# Reception robot with a chest screen

## Who needs it
- A rental firm places robots in bank halls, clinics and trade fairs. They greet, talk, take input on a screen, print queue tickets and lead visitors.
- It has two arms that swing in gestures and a head that turns and nods. The hands carry nothing.
- Units change site often. Visitors push them and pull at them.

## Volume and cost
- 300 a year.
- Build cost under 5,000 US dollars, with tooling written off over three years.

## Size and interfaces
- Within 650 x 650 mm with the arms hanging, at most 1,650 mm high. It turns on the spot.
- At most 55 kg, for two people to lift into a van.
- 13.3 inch touch screen on a VESA 75 mount, its centre 950 to 1,200 mm up.
- 80 mm ticket rolls, changed without tools.
- Our charging stations give 8 A to a 24 V class battery, through two contacts 61 and 83 mm above the floor.

## Driving and power
- 1.2 m/s on indoor floors, 1:12 ramps, 10 mm sills.
- Stops before stairs, also when it comes down a ramp.
- 24 V, 50 W on average, 9.6 h on a charge, moving a quarter of the time.

## Rough handling
- Nothing breaks when a hanging hand is pulled sideways with 80 N, or someone leans on the screen with 100 N.
- An arm forced along its swing with 50 N takes no damage, switched on or off.
- 50 N at shoulder height, from any side, doesn't topple it.
- The nodding head presses a trapped finger with at most 50 N.

## Safety and service
- One button stops all motion without software.
- Staff can push the robot when it is stopped or switched off.
- The battery can be changed while the robot stands.

---

**What the floor and the visitors ask**

I budget 45 kg and size the drive for 48 kg, or 470 N. A 1:12 ramp then pulls back with 39 N. On 140 mm wheels that is 39 x 0.07 = 2.7 N m, shared by two. The visitors are harder on the robot than the floor: 80 N on a hand, 100 N on the screen, and a push that wants to topple a tall body on a small base.

**A base that turns on the spot and keeps its grip**

Two driven wheels stand in the middle, 380 mm apart, with four swivel casters round them. If the axle sat 190 mm further back, the front of the base would sweep a radius of about 480 mm in a turn, against 290 mm now.

Six wheels on a rigid plate don't all touch. The casters' swivels lie 171 mm ahead of and behind the axle, so at the foot of a ramp the driven wheels would hang 171 / 12 / 2 = 7 mm clear. Each wheel therefore slides on two hardened posts with ball bushings and has 12 mm of travel each way. Its two springs give 3.3 N/mm each and are closed from 60 to 46.5 mm, so each presses with 45 N. With its own weight a wheel presses with about 122 N.

At a friction of 0.6 the pair grips with 146 N. I estimate that a 10 mm sill takes 116 N, or 4.1 N m a wheel. Gearless hub motors with 3 N m rated and 8 N m peak cover that, and leave the space between the wheels to the battery.

Each hub has a spring-applied 3 N m brake. Together they hold 6 / 0.07 = 86 N. From 1.2 m/s, with 0.1 s of delay, the robot stops in 0.52 m on the flat and 0.85 m down the ramp. A depth sensor behind the screen's lower edge watches 1.3 m of floor ahead. Four cliff sensors lead the casters by 94 mm, too little to stop from full speed. Backward, where only these look down, the robot creeps at 0.3 m/s and stops in 55 mm, or 76 mm down the ramp.

Sensors can miss a leg. A contact strip, 9 mm high and 4.5 mm thick, therefore runs round the rim, where the base is widest, and drops the stop button's relays when it is pressed. It lies under the range finders' windows and just behind the charging strips, which meet the station first.

Against toppling, weight sits low: a 6 mm steel bottom plate, with the battery on it. Eight polyamide skids hang 13 mm above the floor, so they pass over a sill. Pushed sideways, the robot rolls onto those that sit 232 mm out. I estimate that its centre of mass has then moved 50 mm: 441 N x 0.18 m = 79 N m, or 70 N at the shoulders.

**A column, so that the shells only cover**

Load-bearing shells would save a frame, but they would have to stay on during service. Two 25 mm square steel tubes rise from the deck instead and carry screen, arms, head, printer and computers. Someone leaning on the screen's lower edge pushes 287 mm ahead of the tubes. That is 29 N m, about 14 MPa in them at a screw hole. The screen stands on a 60 mm tube with a 36 mm bore, through which its leads run.

**Arms that give way**

An arm of about 0.6 kg, with its centre within 200 mm of the shoulder, needs at most 1.2 N m to hold. A bus servo of 2.5 N m rated and 6 N m stall, through 2:1 spur gears at 90%, gives 4.5 and 10.8 N m. The visitor's 50 N at 390 mm is 19.5 N m. In a fixed gear train half of that would reach the servo, well over its stall torque, and a current limit does nothing when the power is off.

So the shoulder gear drives through a friction clutch. A disc spring squeezes it between two linings with 840 N: 2 x 0.35 x 840 x 0.0206 = 12.1 N m. That lies above the drive's peak, and the arm yields at 31 N on the hand. The stop pin sits on the clutch's hub, on the arm's side of the slip, so a slipped arm still stops in the same place. At the stop the pin takes 19.5 / 0.019 = 1,030 N, a mean 86 MPa on the end of its slot, where 2 mm of the pin's full diameter bears.

Pulled sideways with 80 N, the aluminium arm bar is weakest across the lower two screws on its hub: 80 x 372 / 234 = 127 MPa. The 12 mm shaft sees 80 x 0.39 = 31 N m, or 185 MPa at the hub's mouth, and is heat-treated 42CrMo4. Its bearings sit 36 mm apart and take about 870 N each.

**A neck for curious fingers**

The head nods on a bracket over a hollow spindle, which carries its cables. A plain tube for a neck would open a gap whenever the head nods. The cover therefore widens into a bowl round the nod axis, and ahead and behind the helmet's edge keeps 2.5 mm from it at every angle. Both neck axes have a weaker servo. Even its 2.7 N m peak at the joint presses with 2.7 / 0.0765 = 35 N, and at the corners of the helmet's edge with 2.7 / 0.065 = 42 N.

**Covers for 900 robots**

Three years give 900 sets to pay for tooling. The base covers and the 707 mm tall skirt are the largest shells, so they are vacuum formed in ABS over one-sided tools and routed. That rules out bosses, and asks the skirt for a split at its widest line, with 3 degrees of draft there. Printed nylon blocks, bonded inside the skirt, take its screws.

Torso, helmet and arm shells need bosses, wells and laps, so they are injection moulded. The arm shells fit either side, which saves four tools. Hands, neck cover and collar rims would need awkward tools and are sintered from nylon. Brackets are laser cut and bent. One pinion serves all four geared joints.

**Leads, building and service**

The leads of the battery, the wheels and the base's sensors stay low, round the deck. Most others rise along the column. The arms have no wires.

Assembly runs upward: bottom plate, sprung axle blocks and deck; casters and wheels from underneath; battery and boards; column with its computers; base covers; shoulders and neck built as one unit on their beam; then arms, skirt, torso, screen and helmet. The apron panel is held by magnets. A push on its lower edge swings the top out, and the paper roll is behind it. With the rear skirt, the rear base cover and one stop off, the battery slides out backward.

**Check against the brief**

- Size: met, 550 x 580 x 1,500 mm of 650 x 650 x 1,650. It turns on the spot.
- Mass: met on paper, 45 to 48 kg of 55; to be weighed.
- Screen: met, VESA 75, centre 1,091 mm up, between 950 and 1,200. Paper: met, no tools.
- Charging: the strips lie right, at 61 and 83 mm. The stations must be fed by the battery's own 29.4 V, 8 A charger, not by a plain 24 V supply; whether the firm's can be is still to be asked.
- Speed, ramp, sill: met on paper, with 164 rpm, 1.4 of 3 N m rated on the ramp and 116 of 146 N of grip on the sill. The sill is to be tested.
- Stairs: 0.85 m of stopping against 1.3 m of sight; to be tested on dark and shiny floors, where a misread calls for a second sensor.
- Running time: 504 Wh less a 5% reserve, at 50 W, is 9.6 h. That is for an estimated draw and a new battery, with no margin for ageing, so it isn't shown: the draw must be measured and a larger battery fitted; driving without a pause it lasts about 7 h.
- 80 N on a hand: bar (127 of 240 MPa) and bearings (870 N of 2.36 kN static) hold. The wrist's two tapping screws and the cross hole in the shaft are to be tested.
- 100 N on the screen: the column holds, at 14 of 235 MPa. The 2 mm chest bracket and the ABS screen case are to be tested.
- Forced arm: not shown. Each clutch is set by a torque wrench, but until it slips the servo takes 12.1 / 2 = 6 N m, all of its stall torque. Its maker must confirm that its gears bear this, or one with stronger gears go in.
- Toppling: about 70 N sideways, against the 50 N asked. Over a corner I estimate 60 N; to be tested.
- Finger at the head: up to 42 N from the drive and about 6 N from the head's own weight. That is too near 50 N to count as met; the force must be measured and the nod servo's current limited to suit.
- Stop button: met for all drives. Two contacts each drop a relay in series. The shoulders have no brake, so whether a raised arm sinks without power is to be tested; if it does, they need one. Pushing: met as long as the battery's 5% reserve lasts; a second button opens the brakes while it is held.
- Battery change: met, but slow.
- Cost: not costed; quotes for parts, work and tools must show it under 5,000 dollars before release. Formed covers, shared arm shells, one pinion and printed small pieces serve it. The 22 injection tools are the risk.

Some weak spots stay open, and two can hurt someone and must go. With an arm raised forward the hand is 1.2 m up, and 80 N sideways there does topple the robot. The edge that the skids form must therefore lie at least 80 x 1.2 / 441 + 0.05 = 0.27 m from the middle all round, on a wider base that stays within 650 mm and 55 kg. The 0.05 m is for a push sideways; how much further the robot leans over a caster, and whether the skids then still clear the foot of a ramp, have to be worked out. The neck has no clutch: 50 N at the helmet's side puts 3.1 N m on a servo that stalls at 1.5, so both its axes need one. At the nape the helmet comes within 6 mm of the collar's rim when it looks up, so there only the force is limited. The contact strip stops the robot only once it has touched someone. From full speed that takes 0.52 m, and even from 0.3 m/s 55 mm, while the strip gives less than 4.5 mm. A slower pace near people has to be worked out and tested with it, and so has whether a shoe's toe presses the strip, 32 mm above the floor.

The model that follows has neither the wider base, the neck's clutches, the larger battery nor the slower pace yet, and they hold up the release.

design.py (build123d, millimetres) builds the pieces and their assembly, and ends with product, the parts list, where each made piece names the folder of its shop programs. Its other words: bodies: what moves as one, the first standing still; joins: how the copies of a body hold; joints: a tree, each at 0 in the pose drawn; stops: copies that meet at the end of a range; couples: gears, screws, belts and cables; rolls: how it runs on the floor; springs: their two ends; cables: drawn only; order: each copy with the way it comes from, and how far; show: about six seconds of the product at work; along: threaded on before the wire is fixed; yearly: how many are made in a year; spec: the ratings, loads, sizes and flows of such a product; drives: what moves each axis; tools: tool points with their payload. Part 1 of 5:

FILE: design.py
"""Reception robot with chest screen: two hub wheels, two swinging arms, a head that turns and nods."""

import math
from bisect import bisect
from functools import cache

from build123d import *


FRONT, REAR = -1, 1  # along y
LEFT, RIGHT = SIDES = (1, -1)  # along x, as the robot sees it
OUTER, INNER = FRONT, REAR  # the halves of an arm
ON_FLOOR = (Align.CENTER, Align.CENTER, Align.MIN)
HANGING = (Align.CENTER, Align.CENTER, Align.MAX)
CLEAR = {2: 2.4, 3: 3.4, 4: 4.5, 5: 5.5, 6: 6.6, 8: 9}  # ISO 273 holes for screws
RIVET_NUT, RIVET_BULGE = {3: 5, 4: 6, 5: 7}, 2  # holes for blind rivet nuts, whose thread is as long as that
LEAD_IN, DOWEL_GRIP = 0.5, 0.02  # a dowel's hole is reamed so much under size
SLIP = 0.02  # play of a pilot, and of a bearing ring that is slid in by hand and set with retaining compound

# Shells
WALL, TRIM_WALL = 2.5, 2
DRAFT = math.tan(math.radians(1))  # bosses, wells and rims
SEAM_DRAFT = math.tan(math.radians(3))  # shells at their seam
BOND = 0.15  # glue line
INSERT_D, INSERT_LENGTH, BOSS_D, WELL_D, WELL_MOUTH = 5, 6, 8.6, 9, 10  # for M4
PILOT_D, SMALL_BOSS_D, SMALL_WELL_D = 2.3, 6, 6.4  # for tapping screws 2.9
MAGNET_D, MAGNET_T, SEAM_GAP = 6, 3, 0.5
LIP_HEIGHT, LIP_PLAY = 2, 0.15  # the lap between two half shells

# Base cover
BASE_RIM_Z, BASE_TOP_Z, BASE_EDGE_R = 32, 130, 5
BASE_RIM, BASE_TOP = (263, 285), (258, 280)  # half width, half length
SLOT_FLOOR_Z, SLOT_APEX_Y, SLOT_SWEEP = 105, -168, 21  # the lidar slot
BASE_OPENING = ((24, 206), (46, 132), (84, 130), (219, 62), (219, -60), (137, -100), (60, -118))
LIDAR_Y, LIDAR_Z, LIDAR_D, LIDAR_HEIGHT, LIDAR_HOLES = -220, 78, 70, 50, (48, 24)
RANGER_Z, RANGER_WINDOW, RANGER_DEPTH = 48, (42, 11), 10
RANGER_ANGLES = {
    FRONT: (0, 48, -48),
    REAR: (160, -160),
}
DOCK_WINDOW = (180, 108)  # angle, z
LIGHT_STRIP, LIGHT_STRIP_END = (2, 5), 10
BUMPER, BUMPER_END, BUMPER_TAILS = (4.5, 9), 1, (-68, -117)  # outside the rim; the angles at which its tails pass the covers
CARRIER_SIZE, CARRIER_Y, CARRIER_Z = (100, 44), 287, 72
STRIP_SIZE, STRIP_PITCH, STRIP_HOLES, LUG_DEPTH, LUG_LENGTH, LUG_T = (84, 12, 3), 22, 60, 20, 15, 0.8

# Skirt and torso. Rows: z, half width, depth to the front, depth to the rear, fullness
SKIRT = (
    (120, 258, 280, 280, 2.0),
    (250, 228, 249, 249, 2.0),
    (370, 196, 217, 217, 2.05),
    (490, 171, 189, 189, 2.1),
    (610, 158, 170, 170, 2.15),
    (715, 153, 157, 157, 2.15),
    (765, 149, 148, 148, 2.15),
    (805, 136, 131, 131, 2.15),
    (845, 107, 103, 103, 2.15),
)
SKIRT_Z = (131, 838)
APRON_LINE = ((154, 690), (145, 671), (132, 625), (128, 560), (131, 450), (133, 350), (113, 270), (60, 228), (0, 218))
BACK_LINE = ((154, 690), (0, 690))  # x, z
LINE_WIDTH, LINE_HEIGHT = 7, 2.2
PANEL_SIZE, PANEL_CORNER, PANEL_Z = (142, 226), 30, 638
PANEL_MAGNETS, PANEL_LEDGE, PANEL_RELIEF, PANEL_SWING = (124, 100), 5, 1.5, 0.6
TICKET_SLOT, TICKET_Z = (90, 6), 717
GRILLE_RINGS, GRILLE_PITCH, GRILLE_HOLE, GRILLE_Z = 9, 6.3, 2.5, 610
GRILLE_D, GRILLE_SINK = 122, 0.6
SONAR_BEZEL, SONAR_CORNER, SONAR_Z, SONAR_PITCH, SONAR_EYE = (66, 36), 10, 447, 24, 16
HATCH_SIZE, HATCH_CORNER, HATCH_Z, HATCH_HOLES = (170, 240), 20, 520, (140, 210)
FAN_Y, FAN_Z, FAN_SIZE, FAN_T, FAN_HOLES = 158, 575, 60, 15, 50
SWITCH_Y, SWITCH_Z, SWITCH_X, SWITCH_D, SOCKET_D = 180, 455, 22, 20, 16
SEAM_TAB, SEAM_TAB_Z, SEAM_SCREW_Y, SEAM_BOSS = (56, 50), (180, 410, 650), 15, (9, 7)
HIP_EDGE = {  # x, z
    FRONT: ((160, 828), (130, 814), (85, 796), (40, 774), (0, 766)),
    REAR: ((160, 824), (130, 815), (85, 809), (40, 806), (0, 805)),
}
HIP_TOP_Z = 843
TORSO = (
    (815, 102, 97, 93, 2.15),
    (880, 106, 101, 93, 2.15),
    (950, 122, 114, 97, 2.25),
    (1020, 150, 125, 102, 2.4),
    (1080, 177, 125, 104, 2.6),
    (1130, 185, 115, 101, 2.7),
    (1175, 179, 98, 93, 2.7),
    (1205, 150, 82, 84, 2.5),
    (1230, 108, 68, 76, 2.3),
    (1262, 40, 52, 64, 2.2),
)
TORSO_Z = (839, 1258)
TORSO_LAPS, TORSO_TIES = ((845, 1104), (1146, 1232)), ((151, 1190), (94, 880))  # spans of z; x, z of the screws
WAIST_EDGE = {  # y, z
    FRONT: ((4, 1032), (-28, 975), (-60, 922), (-102, 870), (-125, 846)),
    REAR: ((-4, 1028), (45, 972), (95, 905), (125, 862)),
}
SHOULDER_FLAT_X, SHOULDER_Z = 174, 1125
NECKLINE = ((74, 1250), (68, 1222), (48, 1199), (38, 1175), (26, 1152), (0, 1143))  # x, z
COLLAR_Z, COLLAR_SLOPE, COLLAR_RISE, NECK_D = 1231, 12, 10, 76
COLLAR_ROLL = ((-52, 3), (-38, 7), (-20, 10), (0, 11), (25, 10), (55, 7), (90, 4))  # angle from the seam rearward, radius
THROAT_R, THROAT_WIDTH, THROAT_GAP = 74, 78, 2.5  # the neck's top, round the nod axis
MICROPHONE_PITCH, MICROPHONE_Y = 35, -53
STOP_BUTTON_Y, STOP_BUTTON_Z = 93, 1050
RELEASE_Y, RELEASE_Z, RELEASE_D, RELEASE_LENGTH = 90, 985, 16, 28  # the brake release, under the hand that pushes

# Screen, 13.3 inch
SCREEN_CASE, SCREEN_ACTIVE, SCREEN_CORNER = (334, 210), (294, 166), 14
SCREEN_CENTRE, SCREEN_TILT, SCREEN_DEPTH, BEZEL_T = (0, -195, 1091), 25, 24, 2
VESA, VESA_PLATE_T = 75, 4  # VESA MIS-D 75 x 75, M4
SCREEN_ARM_D, SCREEN_ARM_BORE, SCREEN_ARM_Z = 60, 36, 987  # z where it meets the chest bracket
# Behind the screen's lower edge a depth sensor watches the floor to 1.3 m ahead, for sills and stairs
FLOOR_SENSOR, FLOOR_SENSOR_AT, FLOOR_SENSOR_HOLES = (36, 14, 14), (80, -80), 26

# Head, about the helmet's centre; its seam leans forward
HEAD_CENTRE, HEAD_LEAN = (0, -8, 1376), 12
HELMET_R, CHEEK_R, CHIN_R = 124, 200, 80
CHIN_DIP, CHEEK_ANGLE = 32, 56  # the chin's axis under the front, and where the cheek leaves the ball
VISOR_EDGE = ((0, 87), (42, 81), (75, 60), (92, 20), (91, -25), (72, -70), (38, -96), (0, -103))  # x, z
LEDGE_DEPTH, MASK_CHIN_Z = 4, -96
CAMERA_Y, CAMERA_Z, CAMERA_D, CAMERA_HOLES = -77, 96, 12, 14  # y and z of the lens
CAMERA_LENGTH, CAMERA_PITCH = 36, 18  # with the head level it looks up at a face 1630 high and 550 away
BROW_SWELL, BROW_RISE, BROW_ANGLE = (45, 26), 3, 55  # the blister round the camera: its half axes, height and place
HELMET_LAPS = ((44, 130), (-100, -44))
EYE_X, EYE_Z, EYE_D, EYE_FLOOR_Y, EYE_LENS_T = 36, -22, 26, -104, 3
EYE_BOARD, EYE_BOARD_Y, EYE_BOARD_HOLES = (104, 40), -99, 26
EAR_D, EAR_X, EAR_TOP_X, EAR_BORE = 104, 122, 137, 88
CLIP_SPAN, CLIP_WIDTH, CLIP_FOOT, CLIP_T, CLIP_BARB = 76, 20, 14, 1.2, 1.3
CLIP_RAMP = 45  # the barb's back, from the way that the ear pulls off

# Arms, along the limb from its upper joint. Rows: z, half width, depth outward, depth inward, fullness
ARM_SEAM_X, ARM_FLAT_X, ARM_SPLAY = 198, 177, 6
ARM_SWING, ELBOW_BEND = {LEFT: 8, RIGHT: 2}, 22
UPPER_ARM_LENGTH, FOREARM_LENGTH = 192, 168
ELBOW_TONGUE_D, ELBOW_TONGUE_Z = 48, 22
UPPER_ARM = (
    (-220, 29, 26, 29, 2.0),
    (-185, 30, 27, 30, 2.0),
    (-130, 35, 32, 32, 2.1),
    (-80, 39, 37, 35, 2.2),
    (-30, 42, 39, 55, 2.2),
    (10, 43, 37, 75, 2.2),
    (62, 44, 32, 100, 2.2),
)
FOREARM = (
    (-172, 29, 27, 27, 2.1),
    (-150, 33, 31, 31, 2.1),
    (-90, 36, 33, 33, 2.1),
    (-30, 38, 34, 34, 2.1),
    (10, 41.5, 33.5, 35, 2.25),
    (50, 48, 35, 35, 2.5),
)
UPPER_ARM_SCREWS, FOREARM_SCREWS, WRIST_SCREWS = (-75, -150), (-45, -115), (-134, -146)
UPPER_ARM_LAP, FOREARM_LAP = (-190, 15), (-163, 0)
PALM = ((-52, 38, 33, 29, 2.4), (-30, 35, 30, 28, 2.3), (0, 26.5, 24.5, 24.5, 2.1), (12, 25, 23, 23, 2.1))
FINGERS = ((24, 112), (8, 120), (-8, 116), (-24, 102))  # place across the hand, length
HAND_WALL = 1.4

# Chassis
PLATE_SIZE, PLATE_Z, PLATE_T = (500, 540), 28, 6
PLATE_TOP = PLATE_Z + PLATE_T
# Skids under the plate's rim pass over a 10 mm sill and a 1:12 ramp, and catch the robot when it is pushed
SKID_D, SKID_HEIGHT, SKID_FLOOR, SKID_AT = 25, 15, 7, ((40, 252), (232, 48))
DECK_D, DECK_Z, DECK_T = 456, 160, 3
DECK_TOP = DECK_Z + DECK_T
SHEET_T = 2
DECK_POSTS = ((120, -82), (-120, -82), (70, 112), (-70, 112), (0, -108))
COVER_POSTS = ((36, -132), (-36, -132), (233, -16), (-233, -16), (233, 16), (-233, 16), (68, 144), (-68, 144))
DECK_GROMMETS, GROMMET_HOLE = ((80, -48), (-80, -48), (0, 166)), 36
WHEEL_D, WHEEL_WIDTH, TRACK, WHEEL_TRAVEL = 140, 45, 380, 12
AXLE_D, AXLE_FLATS, AXLE_LENGTH = 16, 12, 38
BLOCK_X, BLOCK_TOP, BLOCK_CORNER, DROOP_STOP_T = 146, 108, 3, 6
# The gap lets the cap squeeze the axle: four M5 at 6 N m, 6.5 kN each, stress it to 180 MPa
CAP_SIZE, CAP_HOLES, CAP_GAP = (33, 42, 10), (18, 26), 0.5
BLOCK_SIZE = (32, 116, BLOCK_TOP - PLATE_TOP - DROOP_STOP_T - WHEEL_TRAVEL)
GUIDE_D, GUIDE_Y, BUSH_D, BUSH_LENGTH = 12, 42, 21, 57  # LM12LUU
GUIDE_PILOT, GUIDE_PLAY, GUIDE_FLATS = (9, 5), 0.1, (10, 8)  # a post's foot in the plate; its head, for a spanner
GUIDE_WASHER = (6.4, 17, 3)  # DIN 7349 M6
BUSH_SEAT, SPRING_WASHER = BLOCK_SIZE[2] - 2, (13, 24, 2.5)  # ISO 7089 M12
# 3.3 N/mm each, for stiffness in roll. With its own weight each wheel presses with 122 N, which leaves 226 N on the castors;
# on the droop stop a spring is still 1.5 short of its free length
SPRING_D, SPRING_WIRE, SPRING_COILS, SPRING_FREE = 18, 2, 12, 60
SPRING_Z = BLOCK_TOP - BUSH_SEAT + BUSH_LENGTH + SPRING_WASHER[2]
SPRING_LENGTH = DECK_Z - SPRING_Z
CASTER_RADIUS, CASTER_ANGLES, CASTER_HOLES = 214, (37, -37, 143, -143), (42, 42)  # as far out as they swivel in the cover
CASTER_HEIGHT, CASTER_WHEEL_D, CASTER_TRAIL, CASTER_PLATE_T = 85, 65, 18, 2.5
BRIDGE_SPAN, BRIDGE_T, BRIDGE_HOLES, BRIDGE_WIDTH, BRIDGE_FOOT = 110, 3, (142, 30), 74, 48
BRIDGE_SKEW = 15  # turns the feet out of the battery's way
LIDAR_SPAN, LIDAR_FEET = 64, (92, 0)
CLIFF_AT, CLIFF_SENSOR, CLIFF_EYE, CLIFF_EAR = (70, 247), (12, 12, 14), 8, 12
BATTERY, BATTERY_Y, STRAP_PITCH, STRAP_FEET = (120, 220, 84), 35, 90, 148
BATTERY_STOP, BATTERY_STOP_HOLES = (76, 23, 25), (60, 15)
BATTERY_PAD, PAD_SQUEEZE = (100, 25, 6), 2
DRIVER, DRIVER_AT, DRIVER_HOLES = (97, 128, 31), (-162, 0), (70, 140)
CONVERTER, CONVERTER_AT, CONVERTER_HOLES = (72, 72, 32), (108, -130), (84, 0)
POWER_BOARD, POWER_BOARD_AT, POWER_BOARD_HOLES = (150, 100), (160, 0), (140, 90)
CONTROL_BOARD, CONTROL_BOARD_AT, CONTROL_BOARD_HOLES = (90, 70), (-105, -128), (80, 60)
BOARD_T, BOARD_HOLE, STANDOFF_D, STANDOFF_LENGTH, CLINCH_D = 1.6, 3.2, 4.2, 14, 10.5
BOARD_Z = DECK_Z + STANDOFF_LENGTH
POWER_SOCKETS = {
    "battery": (-64, 29), "switch": (-12, -44), "stop": (69, 2), "wheels": (56, 34), "servos": (68, 18), "control": (69, -23),
    "converter": (15, -43), "printer": (30, -43), "computers": (44, -43), "strips": (-54, -44), "socket": (-30, -44),
    "left brake": (57, -44), "right brake": (57, -35), "release": (54.5, -26),
}  # fmt: skip
CONTROL_SOCKETS = {
    "power": (18, 29), "driver": (-28, 29), "computer": (39, 13), "lidar": (39, -13), "sonar": (28, -29),
    "light": (-39, 15), "ranger 1": (-18, -29), "ranger 2": (-30, -29), "ranger 3": (-39, -18), "front cliff": (-39, -3),
    "rear": (4.5, -29),
}  # fmt: skip
EYE_SOCKET, WHEEL_FUSE_AT = (14, 0), (-43, 29)

# Column
TUBE, TUBE_WALL, TUBE_X, TUBE_Y, TUBE_TOP = 25, 2, 55, 47.5, 1156
TUBE_BACK = TUBE_Y + TUBE / 2
FOOT_SIZE, FOOT_HOLES = (190, 110, 6), (160, 80)
WAIST_PLATE, WAIST_PLATE_Z = (170, 200, 3), 770
SKIRT_MOUNTS = ((215, DECK_TOP), (100, WAIST_PLATE_Z + WAIST_PLATE[2]))  # y and z of each bracket's heel
MOUNT_RISE, MOUNT_FOOT, MOUNT_X = 17, (62, 16), {FRONT: 32, REAR: 55}
MOUNT_SLOT, MOUNT_PLAY = 5, 4  # upright slots take up the weld, the bonding and the skirt's growth with heat
SIDE_MOUNT_X, HEM_LUG, SIDE_BRACKET_WIDTH, SIDE_BRACKET_HOLES = 219, 14, 16, (12, 30)  # under each seam of the skirt
BRACKET_Y, BRACKET_HEIGHT, BRACKET_HOLES, BRACKET_SCREWS = -88, 130, (64, 108), 90
CHEST_Z, SPEAKER_Z, SPEAKER, CONE_RISE = 1015, 580, (110, 122, 55), 9
TRAY_SIZE, TRAY_FLANGE, TRAY_Z, TRAY_SCREWS = (196, 284), 10, 500, 268
HATCH_PLUG_AT, HATCH_PLUG_D = (-26, 0), 20  # on the tray, straight behind the hatch
CLAMP_OPENING, CLAMP_WALL, CLAMP_Z = (25, 6), 1.5, (420, 620)
COMPUTER, COMPUTER_HOLES, COMPUTER_PITCH = (146, 102, 34), (162, 80), 150
PRINTER, PRINTER_Y, PRINTER_HOLES = (112, 130, 90), -66, (90, 44, 0, 30)
PRINTER_DROP, PRINTER_DOOR = 30, (100, 84)  # the door and an 80 x 80 roll pass through the apron's opening
PRINTER_Z = WAIST_PLATE_Z - PRINTER_DROP

# Geared joints. Gears are measured from the face that the servo sits on
MODULE, PINION_TEETH, GEAR_TEETH, BACKLASH = 1, 30, 60, 0.1
GEAR_CENTRES = MODULE * (PINION_TEETH + GEAR_TEETH) / 2
TEETH_FROM, TEETH_TO, HUB_TO = 6, 14, 22
HUB_PIN = (TEETH_TO + HUB_TO) / 2
STOP_RADIUS, STOP_PIN_D, STOP_MARGIN, NOD_MARGIN, GEAR_PIN_D = 23, 6, 5, 2, 4
GEAR_GAP, RING_GAP, PIVOT_GAP = 0.5, 0.2, 0.6  # end room of a gear, a pair of bearings and a nod pivot: no stack is closed
DOWEL_D, DOWEL_LENGTH, DOWEL_DEPTH = 3, 8, 5  # two between each housing and the plate that pilots its servo
STOP_PIN_HOLE, DOWEL_HOLE = STOP_PIN_D - DOWEL_GRIP, DOWEL_D - DOWEL_GRIP
CLOCKING_PLAY = 0.2  # one dowel locates the plate; the other only clocks it, in a hole that takes up the error of their pitch
DOWEL_PLATE_HOLES = (DOWEL_D + SLIP, DOWEL_D + CLOCKING_PLAY)
SERVO, SERVO_PILOT_D, SERVO_MIDDLE, SERVO_HOLES = (61, 40, 41), 24, 17.5, (50, 32)
HORN_D, HORN_T, HORN_BOSS_D, HORN_HOLES_R = 23, 4, 5, 8.5  # the servo's output flange
STAY_SPAN, STAY_RISE, STAY_WIDTH, STAY_HOLES = 40, 16, 24, 70  # the outer bearing's bracket over a shoulder's pinion
SHOULDER_RANGE, TURN_RANGE, NOD_RANGE = (-20, 90), (-45, 45), (-15, 15)
SHOULDER_BEARING, NECK_BEARING, NOD_BEARING = (12, 28, 8), (25, 37, 7), (8, 16, 5)  # 6001, 6805, F688
NOD_FLANGE = (18, 1.1)
BEAM_Z, BEAM_LENGTH, BEAM_FRONT, BEAM_SCREWS, BACK_SCREWS = 1159, 292, -38, (1125, 1145), ((95, 1135), (TUBE_X, 900))
BEAM_T = 3
BEAM_TOP = BEAM_Z + BEAM_T
HOUSING_X, HOUSING_LENGTH, HOUSING_WIDTH, HOUSING_BELOW = 100, 46, 46, 22
HOUSING_TOP_HOLES, HOUSING_FACE_HOLES, HOUSING_DOWEL_PITCH = (28, 14), ((16, -15), (17, 27)), 37
SERVO_PLATE_T = 3
ARM_HUB_X, ARM_HUB_D, ARM_FLANGE_D, ARM_HUB_HOLES, ARM_PIN_X = 150, 24, 42, 15, 161
ARM_SPIGOT_D, HUB_CROSS_D, SPINDLE_SPIGOT_D = 18, 5.2, 20
BAR_T, BAR_ROOT, BAR_WIDTH, BAR_KNEE, BAR_BEND_R = 6, 48, 24, 40, 16
BAR_X = ARM_SEAM_X + BAR_KNEE * math.sin(math.radians(ARM_SPLAY)) - BAR_T / 2 * math.cos(math.radians(ARM_SPLAY))
NECK_HOUSING_D, NECK_HOUSING_LENGTH, NECK_HOLES_R = 60, 43, 24.5
NECK_FOOT_ANGLES, NECK_DOWEL_ANGLES, NECK_TOP_ANGLES = (35, -35, 105, -105), (70, -70), (45, 135, 225, 315)
NECK_TOP = BEAM_TOP + NECK_HOUSING_LENGTH
SPINDLE_TOP, SPINDLE_BORE, SPINDLE_FLANGE_D, SPINDLE_HOLES_R = 1266, 14, 42, 17.5
YOKE_Z, YOKE_T, YOKE_X, YOKE_WIDTH, NOD_Z = SPINDLE_TOP, 4, 32, 44, 1305
NECK_COVER_SCREWS, NECK_COVER_HOLE = ((21, 15), (-21, -15)), 3.2
FRAME_X, FRAME_FRONT, FRAME_REAR, FRAME_HEIGHT, PIVOT_D, PIVOT_HOLES_R = 56, -38, 68, 60, 10, 10
FRAME_HOLES, CAMERA_PLATE_HOLES = {FRONT: (202, 36), REAR: (70, 36)}, (148, 20)

# Slip clutch of each shoulder: a disc spring squeezes the gear's web between two dry linings, set to slip at 12 N m
CLUTCH_D, CLUTCH_FACE, CLUTCH_SLEEVE_D, CLUTCH_BUSH_D, CLUTCH_FLATS = 50, 15, 28, 32, 24
LINING_T, LINING_PLAY, LINING_WEAR, GEAR_WEB = 2.5, 0.2, 1, 4
PRESSURE_PLATE_T, PRESSURE_PLATE_PLAY = 4, 0.4
DISC_SPRING, DISC_SPRING_FREE, DISC_SPRING_FITTED = (20.4, 40, 1), 2.3, 1.7  # DIN 2093 C 40; it presses with 840 N
CLUTCH_THREAD, CLUTCH_PITCH = 20, 1
CLUTCH_NUT, CLUTCH_NUT_COLLAR, CLUTCH_NUT_SLOT = (32, 6.6), (27, 9.6), (2.3, 4)  # GUK M20x1
SHOULDER_STOP_RADIUS = 19  # the stop pin sits in the clutch's hub, so it stops the arm however far the gear has slipped


# ---------------------------------------------------------------- Sculpted bodies


@cache
def curvatures(rows):
    """Second derivatives of the fair curves through a table of rows."""
    steps = [b[0] - a[0] for a, b in zip(rows, rows[1:])]
    bends = [[0.0] * len(rows[0]) for _ in rows]
    for _ in range(40):
        for k in range(1, len(rows) - 1):
            g, h = steps[k - 1], steps[k]
            bends[k] = [
                (6 * ((c - b) / h - (b - a) / g) - g * p - h * q) / (2 * (g + h))
                for a, b, c, p, q in zip(*rows[k - 1 : k + 2], bends[k - 1], bends[k + 1])
            ]
    return bends


def row_at(rows, z):
    k = min(max(bisect([row[0] for row in rows], z) - 1, 0), len(rows) - 2)
    step = rows[k + 1][0] - rows[k][0]
    t = (z - rows[k][0]) / step
    return [
        (1 - t) * a + t * b + step**2 / 6 * (((1 - t) ** 3 - (1 - t)) * p + (t**3 - t) * q)
        for a, b, p, q in zip(*rows[k : k + 2], *curvatures(rows)[k : k + 2])
    ][1:]


def skin_point(rows, z, turn, side):
    """A point of the skin; turn runs from 0 at the left seam to pi at the right one."""
    width, front, rear, fullness = row_at(rows, z)
    depth = front if side == FRONT else rear
    c, s = math.cos(turn), math.sin(turn)
    swell = 1 + (2 ** (0.5 - 1 / fullness) - 1) * (2 * c * s) ** 2 - SEAM_DRAFT * depth / width * s * c**8
    return Vector(width * swell * c, side * depth * swell * s, z)


def skin_normal(rows, z, turn, side):
    across = skin_point(rows, z, turn + 0.001, side) - skin_point(rows, z, turn - 0.001, side)
    upward = skin_point(rows, z + 0.1, turn, side) - skin_point(rows, z - 0.1, turn, side)
    return across.cross(upward).normalized() * side


def turn_at(rows, x, z, side):
    low, high = 0, math.pi
    for _ in range(30):
        turn = (low + high) / 2
        low, high = (turn, high) if skin_point(rows, z, turn, side).X > x else (low, turn)
    return turn


def skin_y(rows, x, z, side):
    return skin_point(rows, z, turn_at(rows, x, z, side), side).Y


def section_points(rows, z, side, inset, count=16):
    points = []
    for k in range(count + 1):
        turn = math.pi * k / count
        normal = skin_normal(rows, z, turn, side)
        way = Vector(normal.X, normal.Y if 0 < k < count else 0, 0)
        points.append(skin_point(rows, z, turn, side) - way * (inset / way.dot(normal)))
    return points


def section_wire(*halves):
    edges = [Edge.make_spline(points, parameters=list(range(len(points)))) for points in halves]
    return Wire(edges if len(edges) == 2 else [*edges, Edge.make_line(halves[0][-1], halves[0][0])])


@cache
def skin(rows, inset, z0, z1, *sides):
    """The body between two heights, inset from the skin: its front half, its rear half, or both."""
    count = max(8, round((z1 - z0) / (rows[-1][0] - rows[0][0]) * 32))
    heights = [z0 + (z1 - z0) * k / count for k in range(count + 1)]
    return Solid.make_loft([section_wire(*(section_points(rows, z, side, inset) for side in sides)) for z in heights])


@cache
def domed(rows, inset, below, above, *sides):
    """A limb's body, closed by a dome of the given depth at each end."""
    z0, z1 = rows[0][0] + below, rows[-1][0] - above
    angles = [math.radians(a) for a in (14, 28, 42, 56, 70, 84)]
    count = max(2, round((z1 - z0) / 12))
    stations = [(z0 - below * math.sin(a), inset * math.sin(a), math.cos(a)) for a in reversed(angles)]
    stations += [(z0 + (z1 - z0) * k / count, 0, 1) for k in range(count + 1)]
    stations += [(z1 + above * math.sin(a), -inset * math.sin(a), math.cos(a)) for a in angles]
    wires = []
    for z, lift, size in stations:
        halves = [section_points(rows, z, side, inset, 10) for side in sides]
        wires.append(section_wire(*([Vector(p.X * size, p.Y * size, z + lift) for p in half] for half in halves)))
    return Solid.make_loft(wires)


@cache
def layer(rows, outer, inner, z0, z1, side):
    """A wall that follows the skin between two insets."""
    return skin(rows, outer, z0, z1, side) - skin(rows, inner, z0 - 1, z1 + 1, side)


@cache
def helmet(inset):
    """The helmet's body: a ball that runs out into a chin."""
    angle = math.radians(CHEEK_ANGLE)
    cheek = Vector(math.cos(angle), math.sin(angle))
    pivot = cheek * (HELMET_R - CHEEK_R)
    chin = Vector(pivot.X + math.sqrt((CHEEK_R - CHIN_R) ** 2 - pivot.Y**2), 0)
    back, temple = Vector(inset - HELMET_R, 0), cheek * (HELMET_R - inset)
    jaw, tip = chin + (chin - pivot).normalized() * (CHIN_R - inset), chin + Vector(CHIN_R - inset, 0)
    with BuildPart() as body:
        with BuildSketch():
            with BuildLine():
                crown = TangentArc(back, temple, tangent=(0, 1))
                flank = TangentArc(temple, jaw, tangent=crown % 1)
                TangentArc(jaw, tip, tangent=flank % 1)
                Line(tip, back)
            make_face()
        revolve(axis=Axis.X)
    return Rot(CHIN_DIP, 0, 0) * Rot(0, 0, -90) * Rot(-90, 0, 0) * body.part


def symmetric(half):
    """An outline's points from its left half, which ends on the middle."""
    return [*half, *((-x, *rest) for x, *rest in reversed(half) if round(x, 6))]


def pairs(*points):
    """Each point and its mirror image across the middle."""
    return [(side * x, *rest) for x, *rest in points for side in SIDES]


def grid(width, length, x=0, y=0):
    """The corners of a rectangular hole pattern; two holes if one of its sizes is zero."""
    return list(dict.fromkeys((x + i * width / 2, y + j * length / 2) for j in SIDES for i in SIDES))


def polar(radius, *angles):
    return [(radius * math.cos(math.radians(a)), radius * math.sin(math.radians(a))) for a in angles]


def facing(side, x, y, z):
    """A plane at that point whose normal looks to the front or to the rear."""
    return Plane((x, y, z), x_dir=(-side, 0, 0), z_dir=(0, side, 0))


def pin(plane, d, length, draft=DRAFT):
    """A drafted round that grows from the plane along its normal."""
    if not draft:
        return Solid.make_cylinder(d / 2, length, plane)
    return Solid.make_cone(d / 2, d / 2 + length * draft, length, plane)


def pad(plane, size, corner, length, grow=0, draft=DRAFT):
    """A drafted, round-cornered block that grows from the plane along its normal."""
    with BuildPart() as block:
        for height in (0, length):
            more = grow + height * draft
            with BuildSketch(plane.offset(height)):
                RectangleRounded(size[0] + 2 * more, size[1] + 2 * more, corner + more)
        loft()
    return block.part


def boss(plane, d, clip):
    """A boss from the plane out to the shell's wall."""
    return pin(plane, d, 70, DRAFT * 0.6) & clip


def insert_hole(plane, room):
    """The seat of an M4 insert, cored on down to the wall."""
    return [pin(plane, INSERT_D, INSERT_LENGTH + 1, 0), pin(plane.offset(1), 4.7, 70, -DRAFT * 0.6) & room]


def pilot_hole(plane, depth):
    """The cored hole for a tapping screw."""
    return pin(plane, PILOT_D + 0.05, depth, -DRAFT * 0.6)


def well_hole(plane, d, hole, floor=WALL):
    """The well in which a screw's head lies, and the hole in its floor."""
    return [pin(plane.offset(floor), d, 70), pin(plane.offset(-1), hole, floor + 2, 0)]


def lapped(shell, body, wall, side, *spans):
    """A half shell with its lap: a lip on the front half, a rebate in the rear one, over spans of z. body(inset) is its solid."""

    def seam(inset):
        return body(inset).faces().filter_by(Plane.XZ).sort_by(SortBy.AREA)[-1]

    more = 0 if side == FRONT else 2 * LIP_PLAY
    band = seam(wall / 2 + LIP_PLAY) - seam(wall - 0.05) if side == FRONT else seam(wall / 2)
    with BuildPart() as lap:
        extrude(band, LIP_HEIGHT + more, dir=(0, 1, 0))
        with BuildSketch(Plane.XZ):
            for low, high in spans:
                with Locations((0, (low + high) / 2)):
                    Rectangle(500, high - low + more)
        extrude(amount=5, both=True, mode=Mode.INTERSECT)
    with BuildPart() as half:
        add(shell)
        add(lap.part, mode=Mode.ADD if side == FRONT else Mode.SUBTRACT)
    return half.part


# ---------------------------------------------------------------- Machined and bent bodies


def holes(plane, points, d, depth):
    """Holes that go into the plane, against its normal."""
    return [Solid.make_cylinder(d / 2, depth, Plane(plane.from_local_coords(p), z_dir=-plane.z_dir)) for p in points]


def countersinks(plane, points, size):
    """Seats for ISO 10642 heads."""
    head = 1.12 * size + 0.05
    places = [Plane(plane.from_local_coords(p), z_dir=-plane.z_dir) for p in points]
    return [Solid.make_cone(head, size / 2 - 0.5, head - size / 2 + 0.5, place) for place in places]


def level(z, up=1):
    return Plane((0, 0, z), x_dir=(1, 0, 0), z_dir=(0, 0, up))


def contour(steps, way=1):
    """Points (r, z) along steps of (diameter, from, to), with a lead-in at each free edge; way is -1 in a bore."""
    points = []
    for k, (d, start, end) in enumerate(steps):
        r = d / 2
        first, last = (min(LEAD_IN, way * (r - steps[n][0] / 2)) if 0 <= n < len(steps) else LEAD_IN for n in (k - 1, k + 1))
        points += [(r - way * first, start), (r, start + LEAD_IN)] if first > 0 else [(r, start)]
        points += [(r, end - LEAD_IN), (r - way * last, end)] if last > 0 else [(r, end)]
    return list(dict.fromkeys((round(r, 3), z) for r, z in points))


def turned(outside, bore=()):
    inside = contour(bore, -1) if bore else [(0, outside[0][1]), (0, outside[-1][2])]
    with BuildPart() as body:
        with BuildSketch(Plane.XZ):
            Polygon(*contour(outside), *reversed(inside), align=None)
        revolve(axis=Axis.Z)
    return body.part


def folded(points, t, width, radius=None):
    """A strip, centred on y = 0, bent along (x, z) points; the metal lies to their left."""
    corners = [Vector(p) for p in points]
    ways = [(b - a).normalized() for a, b in zip(corners, corners[1:])]
    lefts = [Vector(-way.Y, way.X) for way in (ways[0], *ways, ways[-1])]
    others = [p + (a + b) * (t / (1 + a.dot(b))) for p, a, b in zip(corners, lefts, lefts[1:])]
    with BuildPart() as strip:
        with BuildSketch(Plane.XZ) as profile:
            Polygon(*corners, *reversed(others), align=None)
            for k in range(1, len(corners) - 1):
                inside, outside = (others[k], corners[k])[:: 1 if ways[k - 1].cross(ways[k]).Z > 0 else -1]
                fillet(profile.vertices().sort_by_distance(inside)[0], radius or t)
                fillet(profile.vertices().sort_by_distance(outside)[0], (radius or t) + t)
        extrude(amount=width / 2, both=True)
    return strip.part


def hat(span, height, length, width, t):
    """A hat section that stands on its two feet; span and height are measured inside."""
    return folded(symmetric([(-length / 2, 0), (-span / 2, 0), (-span / 2, height)]), t, width)


def stop_slot(plane, middle, travel, depth, margin=STOP_MARGIN, radius=STOP_RADIUS):
    """The arc in which a gear's stop pin runs, a little further than the joint's range."""
    half = (travel[1] - travel[0]) / 2 + margin - 1
    with BuildPart() as slot:
        with BuildSketch(plane):
            SlotArc(Edge.make_three_point_arc(*polar(radius, middle - half, middle, middle + half)), STOP_PIN_D + 0.8)
        extrude(amount=-depth)
    return slot.part


@cache
def tooth_gaps(teeth):
    """All that the hob takes from a blank: involute teeth of 20 degrees, one of them on +x."""
    pitch, pressure = MODULE * teeth / 2, math.radians(20)
    base, root, tip = pitch * math.cos(pressure), pitch - 1.25 * MODULE, pitch + MODULE

    def half_angle(r):
        roll = math.acos(min(base / r, 1))
        thick = (math.pi * MODULE / 2 - BACKLASH) / (2 * pitch)
        return math.degrees(thick + math.tan(pressure) - pressure - math.tan(roll) + roll)

    radii = (root, pitch, tip + 0.1)
    corners = [
        [polar(r, 360 * k / teeth + hand * half_angle(r))[0] for r in radii[::-hand]]
        for k in range(teeth)
        for hand in (-1, 1)
    ]
    edges = []
    for flank, following in zip(corners, corners[1:] + corners[:1]):
        edges += [Edge.make_three_point_arc(*flank), Edge.make_line(flank[-1], following[0])]
    ring = Face(Wire.make_circle(tip + 2), [Wire(edges)])
    return Solid.extrude(Pos(0, 0, TEETH_FROM) * ring, (0, 0, TEETH_TO - TEETH_FROM))


# ---------------------------------------------------------------- Base cover


def base_outline(inset, z):
    """Half width and half length of the base at that height."""
    share = (z - BASE_RIM_Z) / (BASE_TOP_Z - BASE_RIM_Z)
    return [rim - inset + (top - rim) * share for rim, top in zip(BASE_RIM, BASE_TOP)]


@cache
def base_body(inset, z0):
    """The base from z0 up, with the wedge of the lidar slot sunk into its front."""
    reach = 300 * math.tan(math.radians(SLOT_SWEEP))
    with BuildPart() as relief:
        with Locations((0, 0, BASE_TOP_Z - inset)):
            Box(580, 620, 200, align=HANGING)
        for z, back in ((SLOT_FLOOR_Z - inset, inset), (BASE_TOP_Z + 10 - inset, inset + 4)):
            with BuildSketch(Plane.XY.offset(z)) as wedge:
                with Locations((0, SLOT_APEX_Y + back)):
                    Polygon((0, 0), (-300, reach), (-300, -160), (300, -160), (300, reach), align=None)
                fillet(wedge.vertices().filter_by_position(Axis.X, -1, 1), 60 - back)
        loft(ruled=True, mode=Mode.SUBTRACT)
        step = [e for e in relief.edges() if abs(e.center().X) < 280 and abs(e.center().Y) < 300]
        heights = ShapeList(step).group_by(Axis.Z)
        fillet(heights[0], BASE_EDGE_R + inset)
        fillet(heights[-1], BASE_EDGE_R - inset)
    with BuildPart() as body:
        for z in (z0, BASE_TOP_Z + 10):
            with BuildSketch(Plane.XY.offset(z)):
                across, along = base_outline(inset, z)
                Ellipse(along, across, rotation=90)
        loft(ruled=True)
        add(relief.part, mode=Mode.INTERSECT)
        flank = body.faces().sort_by_distance((BASE_RIM[0], 0, RANGER_Z))[0]
        fillet([e for e in flank.edges() if e.bounding_box().min.Z > z0 + 5], BASE_EDGE_R - inset - 0.5)
    return body.part


def ranger_plane(angle, z=RANGER_Z):
    """On the base cover's outside, at a sensor's window."""
    a, b = base_outline(0, z)
    s, c = math.sin(math.radians(angle)), math.cos(math.radians(angle))
    reach = math.hypot(a * s, b * c)
    return Plane((a * a * s / reach, -b * b * c / reach, z), x_dir=(c, s, 0), z_dir=(s, -c, 0))


RANGERS = [ranger_plane(angle) for side in (FRONT, REAR) for angle in RANGER_ANGLES[side]]
DOCK_RECEIVER = ranger_plane(*DOCK_WINDOW)


def base_windows(side):
    """The sensors' windows in one half, as seen the way that they are cut."""
    with BuildSketch() as slots:
        for plane in (*RANGERS, DOCK_RECEIVER):
            if plane.z_dir.Y * side > 0:
                with Locations((-side * plane.origin.X, plane.origin.Z - RANGER_Z)):
                    SlotOverall(RANGER_WINDOW[0] * abs(plane.z_dir.Y), RANGER_WINDOW[1])
    return slots.sketch


STRIP_SCREWS = grid(STRIP_HOLES, STRIP_PITCH, 0, CARRIER_Z)
OPENING_CORNER, TERMINAL_HOLE, LIDAR_OPENING = 12, 10, LIDAR_D + 6


def base_opening():
    with BuildSketch() as opening:
        Polygon(*symmetric(BASE_OPENING)[::-1], align=None)
        fillet(opening.vertices(), OPENING_CORNER)
    return opening.sketch


@cache
def base_cover():
    with BuildPart() as cover:
        add(base_body(0, BASE_RIM_Z))
        add(base_body(WALL, BASE_RIM_Z - 10), mode=Mode.SUBTRACT)
        with BuildSketch(Plane.XY.offset(BASE_TOP_Z + 1)):
            add(base_opening())
            with Locations((0, LIDAR_Y)):
                Circle(LIDAR_OPENING / 2)
            with Locations(*COVER_POSTS):
                Circle(CLEAR[4] / 2)
        extrude(amount=-40, mode=Mode.SUBTRACT)
        for side in (FRONT, REAR):
            with BuildSketch(facing(side, 0, 0, RANGER_Z)):
                add(base_windows(side))
            extrude(amount=300, mode=Mode.SUBTRACT)
        add(holes(facing(REAR, 0, CARRIER_Y, 0), STRIP_SCREWS, TERMINAL_HOLE, 20), mode=Mode.SUBTRACT)
        tails = [ranger_plane(angle, BASE_RIM_Z + (LIGHT_STRIP[1] + BUMPER[1]) / 2) for angle in BUMPER_TAILS]
        add([pin(tail.offset(-2 * WALL), 3, 3 * WALL, 0) for tail in tails], mode=Mode.SUBTRACT)
    return cover.part


def base_half(side):
    """The cover parts under the skirt's seams, so that each half comes off by itself"""
    with BuildPart() as half:
        add(base_cover())
        split(bisect_by=facing(side, 0, side * SEAM_GAP / 2, 0))
    return half.part


def make_base_cover_front():
    return base_half(FRONT)


def make_base_cover_rear():
    return base_half(REAR)


def make_contact_carrier():
    face = facing(REAR, 0, CARRIER_Y, CARRIER_Z)
    with BuildPart() as carrier:
        with BuildSketch(face):
            RectangleRounded(*CARRIER_SIZE, 8)
        extrude(amount=-14)
        with BuildSketch(face.offset(-TRIM_WALL)):
            RectangleRounded(CARRIER_SIZE[0] - 8, CARRIER_SIZE[1] - 8, 4)
            with Locations(*grid(STRIP_HOLES, STRIP_PITCH)):
                Circle(5, mode=Mode.SUBTRACT)
        extrude(amount=-14, mode=Mode.SUBTRACT)
        add(Pos(0, BOND, 0) * base_body(0, BASE_RIM_Z), mode=Mode.SUBTRACT)
        add(holes(face, grid(STRIP_HOLES, STRIP_PITCH), 4, 14), mode=Mode.SUBTRACT)  # M3 inserts
    return carrier.part


def make_charging_strip():
    length, width, t = STRIP_SIZE
    with BuildPart() as strip:
        with BuildSketch():
            SlotOverall(length, width)
        extrude(amount=t)
        add(holes(level(t), grid(STRIP_HOLES, 0), CLEAR[3], t), mode=Mode.SUBTRACT)
        add(countersinks(level(t), grid(STRIP_HOLES, 0), 3), mode=Mode.SUBTRACT)
    return strip.part


# ---------------------------------------------------------------- Skirt


def skirt_body(inset, side, z, height):
    """A slice of the skirt's body round one of its fittings."""
    return skin(SKIRT, inset, z - height / 2, z + height / 2, side)


def window(side, z, size, corner, grow=0):
    """A round-cornered outline on the skirt, drawn straight through its wall."""
    return pad(facing(side, 0, side * 100, z), size, corner, 200, grow, 0)


SKIRT_WINDOWS = {
    FRONT: [(PANEL_Z, PANEL_SIZE, PANEL_CORNER), (SONAR_Z, SONAR_BEZEL, SONAR_CORNER)],
    REAR: [(HATCH_Z, HATCH_SIZE, HATCH_CORNER)],
}
SKIRT_WELLS = pairs(*((MOUNT_X[REAR], z + MOUNT_RISE) for _, z in SKIRT_MOUNTS))


def seam_seat(z, side, hand=LEFT):
    """On the skirt's outside, beside a seam."""
    turn = math.asin(SEAM_SCREW_Y / row_at(SKIRT, z)[1])
    turn = turn if hand == LEFT else math.pi - turn
    return Plane(skin_point(SKIRT, z, turn, side), z_dir=skin_normal(SKIRT, z, turn, side))


SEAM_SEATS = [seam_seat(z, REAR, hand) for hand in SIDES for z in SEAM_TAB_Z]


def skirt_half(side):
    with BuildPart() as shell:
        add(layer(SKIRT, 0, WALL, *SKIRT_Z, side))
        waist = Face(section_wire(*(section_points(SKIRT, SKIRT_Z[1], half, WALL - 0.4) for half in (FRONT, REAR))))
        extrude(waist, 5, both=True, mode=Mode.SUBTRACT)  # blunts the top edge
        split(bisect_by=facing(side, 0, side * SEAM_GAP / 2, 0))
        add([window(side, *outline) for outline in SKIRT_WINDOWS[side]], mode=Mode.SUBTRACT)
        if side == REAR:
            add(holes(facing(REAR, 0, 300, 0), SKIRT_WELLS, WELL_MOUTH, 200), mode=Mode.SUBTRACT)
            add([pin(seat.offset(-2 * WALL), CLEAR[3], 3 * WALL, 0) for seat in SEAM_SEATS], mode=Mode.SUBTRACT)
    return shell.part


def make_skirt_front():
    return skirt_half(FRONT)


def make_skirt_rear():
    return skirt_half(REAR)


def mount_planes(side, mount):
    """Where a skirt block's two posts meet their bracket."""
    y, z = mount
    return [facing(side, hand * MOUNT_X[side], side * y, z + MOUNT_RISE) for hand in SIDES]


def upright_slot(plane, width, length):
    with BuildPart() as slot:
        with BuildSketch(plane):
            SlotCenterToCenter(MOUNT_PLAY, width, rotation=90)
        extrude(amount=length)
    return slot.part

def skirt_block(side, mount):
    """Bonded into the skirt: posts with inserts at the front, screw wells at the rear"""
    z = mount[1] + MOUNT_RISE
    with BuildPart() as block:
        add(window(side, z, (2 * MOUNT_X[side] + 28, 26), 6))
        add(skirt_body(2 * WALL + BOND, side, z, 44), mode=Mode.SUBTRACT)
        for plane in mount_planes(side, mount):
            if side == FRONT:
                add(pin(plane, 10, 60, 0))
                add(pin(plane, INSERT_D, 14, 0), mode=Mode.SUBTRACT)
            else:
                add(upright_slot(plane, WELL_D + 4, 60))
                add([upright_slot(plane.offset(WALL), WELL_D, 70), upright_slot(plane, MOUNT_SLOT, WALL)], mode=Mode.SUBTRACT)
        add(skirt_body(WALL + BOND, side, z, 40), mode=Mode.INTERSECT)
    return block.part


def make_lower_front_block():
    return skirt_block(FRONT, SKIRT_MOUNTS[0])


def make_upper_front_block():
    return skirt_block(FRONT, SKIRT_MOUNTS[1])


def make_lower_rear_block():
    return skirt_block(REAR, SKIRT_MOUNTS[0])


def make_upper_rear_block():
    return skirt_block(REAR, SKIRT_MOUNTS[1])


def seam_tab(z):
    """Bonded behind the front half's edge; the rear half is screwed to it. With two bosses it fits either seam"""
    feet = [seam_seat(z, side).offset(-WALL - SEAM_BOSS[1]) for side in (FRONT, REAR)]
    with BuildPart() as tab:
        with Locations((200, 0, z)):
            Box(200, *SEAM_TAB)
        add(skin(SKIRT, WALL + BOND, z - 30, z + 30, FRONT, REAR), mode=Mode.INTERSECT)
        add(skin(SKIRT, WALL + BOND + TRIM_WALL, z - 30, z + 30, FRONT, REAR), mode=Mode.SUBTRACT)
        add([pin(foot, SEAM_BOSS[0], SEAM_BOSS[1] - 1, 0) for foot in feet])
        add([pin(foot, 4, SEAM_BOSS[1] + 1, 0) for foot in feet], mode=Mode.SUBTRACT)  # M3 insert
    return tab.part


HEM_SEATS = [facing(REAR, hand * SIDE_MOUNT_X, HEM_LUG / 2, SEAM_TAB_Z[0]) for hand in SIDES]


def make_hem_tab():
    """The lowest seam tab, with a lug that is screwed to the deck's side bracket"""
    z = SEAM_TAB_Z[0]
    with BuildPart() as tab:
        with Locations((SIDE_MOUNT_X - INSERT_D - 1, 0, z)):
            Box(60, HEM_LUG, HEM_LUG, align=(Align.MIN, Align.CENTER, Align.CENTER))
        add(skin(SKIRT, WALL + 1, z - 30, z + 30, FRONT, REAR), mode=Mode.INTERSECT)
        add(seam_tab(z))
        add(holes(HEM_SEATS[0], [(0, 0)], INSERT_D, HEM_LUG), mode=Mode.SUBTRACT)
    return tab.part


def make_lower_seam_tab():
    return seam_tab(SEAM_TAB_Z[1])


def make_upper_seam_tab():
    return seam_tab(SEAM_TAB_Z[2])


def door_body(side, inset):
    z, size, _ = SKIRT_WINDOWS[side][0]
    return skirt_body(inset, side, z, size[1] + 40)


def door_seats(side, pattern):
    """Where a door's four bosses stand in the cups of its frame."""
    return [facing(side, x, round(skin_y(SKIRT, x, z, side)) - 7 * side, z) for x, z in grid(*pattern, 0, SKIRT_WINDOWS[side][0][0])]


def door(side, seats, swing=0):
    """A panel that lies flush in the large window of a skirt half; swing widens the gap under it."""
    z, (width, height), corner = SKIRT_WINDOWS[side][0]
    with BuildPart() as panel:
        add(window(side, z + swing / 2, (width, height - swing), corner, -0.6) & door_body(side, 0))
        add(door_body(side, WALL + BOND - 0.03), mode=Mode.SUBTRACT)
        add([boss(seat, SMALL_WELL_D + 3, door_body(side, 1)) for seat in seats])
    return panel.part


def door_frame(side, seats, opening):
    """Bonded behind the window, with a cup for each of the door's bosses"""
    with BuildPart() as frame:
        add(window(side, *SKIRT_WINDOWS[side][0], 10) & door_body(side, WALL + BOND))
        add(door_body(side, WALL + BOND + TRIM_WALL), mode=Mode.SUBTRACT)
        add(opening, mode=Mode.SUBTRACT)
        add([boss(seat.offset(-TRIM_WALL), SMALL_WELL_D + 7.4, door_body(side, WALL + 1)) for seat in seats])
        add([pin(seat, SMALL_WELL_D + 3.8, 20) for seat in seats], mode=Mode.SUBTRACT)
    return frame.part


PANEL_SEATS, HATCH_SEATS = door_seats(FRONT, PANEL_MAGNETS), door_seats(REAR, HATCH_HOLES)


def make_apron_panel():
    """Push to open, for a new paper roll: 40 N on its lower edge rock it on the ledge's ends, and the top swings out to be gripped."""
    grille = [(0, 0)]
    for ring in range(1, GRILLE_RINGS + 1):
        grille += polar(ring * GRILLE_PITCH, *(90 + 60 * k / ring for k in range(6 * ring)))
    with BuildPart() as panel:
        add(door(FRONT, PANEL_SEATS, PANEL_SWING))
        add([pin(seat, MAGNET_D + 0.2, MAGNET_T, 0) for seat in PANEL_SEATS], mode=Mode.SUBTRACT)
        with BuildSketch(facing(FRONT, 0, 0, TICKET_Z)):
            SlotOverall(*TICKET_SLOT)
        extrude(amount=200, mode=Mode.SUBTRACT)
        add(pin(facing(FRONT, 0, -150, GRILLE_Z), GRILLE_D, 50) - door_body(FRONT, GRILLE_SINK), mode=Mode.SUBTRACT)
        add(holes(facing(FRONT, 0, -190, GRILLE_Z), grille, GRILLE_HOLE, 50), mode=Mode.SUBTRACT)
    return panel.part


def make_apron_frame():
    """Its ledge ends under the lower cups, so that the panel's lower end can swing in."""
    outline = (FRONT, *SKIRT_WINDOWS[FRONT][0])
    with BuildPart() as opening:
        add(window(*outline, -PANEL_LEDGE))
        add([pin(seat.offset(-10), 20, 30, 0) for seat in PANEL_SEATS], mode=Mode.SUBTRACT)
        add(window(*outline, PANEL_RELIEF).split(level(PANEL_Z - PANEL_MAGNETS[1] / 2 - 12), Keep.BOTTOM))
    with BuildPart() as frame:
        add(door_frame(FRONT, PANEL_SEATS, opening.part))
        add([pin(seat.offset(-MAGNET_T - 1.5), MAGNET_D + 3.4, MAGNET_T) for seat in PANEL_SEATS])
        add([pin(seat.offset(-MAGNET_T), MAGNET_D + 0.2, MAGNET_T, 0) for seat in PANEL_SEATS], mode=Mode.SUBTRACT)
    return frame.part


SONAR_Y = round(skin_y(SKIRT, 0, SONAR_Z, FRONT)) + 12  # the face of the sensor's board


def make_sonar_bezel():
    """Lies flush in its window, with a flange bonded behind the wall."""
    outline, around = (FRONT, *SKIRT_WINDOWS[FRONT][1]), (FRONT, SONAR_Z, SONAR_BEZEL[1] + 30)
    eyes = [facing(FRONT, hand * SONAR_PITCH / 2, SONAR_Y, SONAR_Z) for hand in SIDES]
    with BuildPart() as bezel:
        add(window(*outline, 7) & skirt_body(WALL + BOND, *around))
        add(window(*outline, -0.4) & skirt_body(0, *around))
        add(skirt_body(WALL + BOND + 1.6, *around), mode=Mode.SUBTRACT)
        add(window(*outline, -2.4) & skirt_body(TRIM_WALL, *around), mode=Mode.SUBTRACT)
        add([pin(eye, SONAR_EYE + 4, 20, 0) & skirt_body(1, *around) for eye in eyes])
        add([pin(eye, SONAR_EYE + 0.4, 20, 0) for eye in eyes], mode=Mode.SUBTRACT)
    return bezel.part


FAN_SEAT, SWITCH_SEAT = facing(REAR, 0, FAN_Y, FAN_Z), facing(REAR, 0, SWITCH_Y, SWITCH_Z)


def make_hatch():
    """Service hatch with the fan's outlet, the power switch and the charge socket"""
    pockets = [(FAN_SEAT, (FAN_SIZE + 4, FAN_SIZE + 4)), (SWITCH_SEAT, (84, 36))]
    with BuildPart() as hatch:
        add(door(REAR, HATCH_SEATS))
        add([pad(seat, size, 6, 40, TRIM_WALL) & door_body(REAR, 1) for seat, size in pockets])
        add([pad(seat.offset(WALL), size, 6, 40) for seat, size in pockets], mode=Mode.SUBTRACT)
        for seat in HATCH_SEATS:
            add(well_hole(seat, SMALL_WELL_D, CLEAR[3]), mode=Mode.SUBTRACT)
        with BuildSketch(FAN_SEAT):
            with GridLocations(0, 7, 1, 7):
                SlotOverall(40, 4)
            with Locations(*grid(FAN_HOLES, FAN_HOLES)):
                Circle(CLEAR[3] / 2)
        with BuildSketch(SWITCH_SEAT):
            with Locations((SWITCH_X, 0)):
                Circle(SWITCH_D / 2 + 0.15)
            with Locations((-SWITCH_X, 0)):
                Circle(SOCKET_D / 2 + 0.15)
        extrude(amount=WALL, mode=Mode.SUBTRACT)
    return hatch.part


def make_hatch_frame():
    with BuildPart() as frame:
        add(door_frame(REAR, HATCH_SEATS, window(REAR, HATCH_Z, HATCH_SIZE, 55, -10)))
        add([pin(seat.offset(-8), SMALL_BOSS_D, 7) for seat in HATCH_SEATS])
        add([pin(seat.offset(-9), PILOT_D, 10, 0) for seat in HATCH_SEATS], mode=Mode.SUBTRACT)
    return frame.part


def hip_band(side):
    with BuildPart() as band:
        add(layer(SKIRT, -BOND - TRIM_WALL, -BOND, 755, HIP_TOP_Z + 1, side))
        split(bisect_by=Plane((0, 0, HIP_TOP_Z), z_dir=(0, side * DRAFT, 1)), keep=Keep.BOTTOM)
        with BuildSketch(Plane.XZ):
            with BuildLine():
                edge = Spline(symmetric(HIP_EDGE[side]))
                Polyline(edge @ 1, (-160, 740), (160, 740), edge @ 0)
            make_face()
        extrude(amount=200, dir=(0, side, DRAFT), both=True, mode=Mode.SUBTRACT)
    return band.part


def make_hip_band_front():
    return hip_band(FRONT)


def make_hip_band_rear():
    return hip_band(REAR)


# ---------------------------------------------------------------- Torso


def waist_plane(side):
    return Plane((0, 0, TORSO_Z[0]), z_dir=(0, -side * DRAFT * 0.6, 1))


def waist_band(side):
    with BuildPart() as band:
        add(layer(TORSO, -BOND - TRIM_WALL, -BOND, TORSO_Z[0] - 2, 1040, side))
        split(bisect_by=waist_plane(side))
        with BuildSketch(Plane.YZ):
            with BuildLine():
                edge = Spline(WAIST_EDGE[side])
                Polyline(edge @ 1, (side * 150, 1050), (-side * 10, 1050), edge @ 0)
            make_face()
        extrude(amount=200, both=True, mode=Mode.SUBTRACT)
        if side == REAR:
            add([pin(plane, WELL_MOUTH, 70) for plane in BACK_WELLS[2:] + TIE_WELLS[2:]], mode=Mode.SUBTRACT)
    return band.part


def make_waist_band_front():
    return waist_band(FRONT)


def make_waist_band_rear():
    return waist_band(REAR)


@cache
def torso_body(inset, side):
    """Half of the torso, with the flats on which the arms turn."""
    with BuildPart() as body:
        add(skin(TORSO, inset, TORSO_Z[0] - 2 - inset, TORSO_Z[1] + inset, side))
        with BuildSketch():
            for hand in SIDES:
                with Locations(Pos(hand * (SHOULDER_FLAT_X - inset), 0) * Rot(0, 0, hand * side) * Pos(hand * 20, 0)):
                    Rectangle(40, 200)
        extrude(amount=TORSO_Z[1], mode=Mode.SUBTRACT)
    return body.part


def collar_plane(lift):
    return Plane(Pos(0, 0, COLLAR_Z) * Rot(COLLAR_SLOPE, 0, 0)).offset(lift)


def torso_half(side):
    with BuildPart() as shell:
        add(torso_body(0, side))
        add(torso_body(WALL, side), mode=Mode.SUBTRACT)
        split(bisect_by=collar_plane(COLLAR_RISE), keep=Keep.BOTTOM)
        split(bisect_by=waist_plane(side))
        with Locations((0, -side * 0.3, SHOULDER_Z)):
            Cylinder(ARM_HUB_D / 2 + 2.5, 400, rotation=(0, 90, 0), mode=Mode.SUBTRACT)
    return lapped(shell.part, lambda inset: torso_body(inset, side), WALL, side, *TORSO_LAPS)


CHEST_BOSSES = [facing(FRONT, x, BRACKET_Y, z) for x, z in grid(*BRACKET_HOLES, 0, CHEST_Z)]
BACK_WELLS = [
    facing(REAR, hand * x, y, z) for (x, z), y in zip(BACK_SCREWS, (TUBE_BACK + BEAM_T, TUBE_BACK)) for hand in SIDES
]
STOP_SEAT, RELEASE_SEAT = facing(REAR, 0, STOP_BUTTON_Y, STOP_BUTTON_Z), facing(REAR, 0, RELEASE_Y, RELEASE_Z)
TIE_BOSSES, TIE_WELLS = ([facing(side, x, 0, z) for x, z in pairs(*TORSO_TIES)] for side in (FRONT, REAR))


def make_torso_front():
    rise = (BRACKET_Y - skin_y(TORSO, 0, SCREEN_ARM_Z, FRONT)) * math.tan(math.radians(SCREEN_TILT))
    with BuildPart() as shell:
        add(torso_half(FRONT))
        add([boss(plane, BOSS_D, torso_body(1, FRONT)) for plane in CHEST_BOSSES + TIE_BOSSES])
        for plane in CHEST_BOSSES + TIE_BOSSES:
            add(insert_hole(plane, torso_body(WALL + 0.3, FRONT)), mode=Mode.SUBTRACT)
        for depth in (-1, 140):
            with BuildSketch(Plane.XZ.offset(depth)):
                with BuildLine():
                    edge = Spline([(x * (1 + depth * DRAFT / 60), z - depth * DRAFT) for x, z in symmetric(NECKLINE)])
                    Line(edge @ 1, edge @ 0)
                make_face()
        loft(ruled=True, mode=Mode.SUBTRACT)
        with BuildSketch(facing(FRONT, 0, -100, SCREEN_ARM_Z + rise)):
            Ellipse(SCREEN_ARM_D / 2 + 1.5, SCREEN_ARM_D / 2 + 8)
        extrude(amount=40, mode=Mode.SUBTRACT)
    return shell.part


def make_torso_rear():
    with BuildPart() as shell:
        add(torso_half(REAR))
        add([boss(plane, WELL_D + 4, torso_body(1, REAR)) for plane in BACK_WELLS + TIE_WELLS])
        add([boss(STOP_SEAT, 58, torso_body(1, REAR)), boss(RELEASE_SEAT, RELEASE_D + 16, torso_body(1, REAR))])
        for plane in BACK_WELLS + TIE_WELLS:
            add(well_hole(plane, WELL_D, CLEAR[4]), mode=Mode.SUBTRACT)
        add(well_hole(STOP_SEAT, 54, 22.3), mode=Mode.SUBTRACT)  # IEC 60947-5-1 panel holes
        add(well_hole(RELEASE_SEAT, RELEASE_D + 12, RELEASE_D + 0.2), mode=Mode.SUBTRACT)
    return shell.part
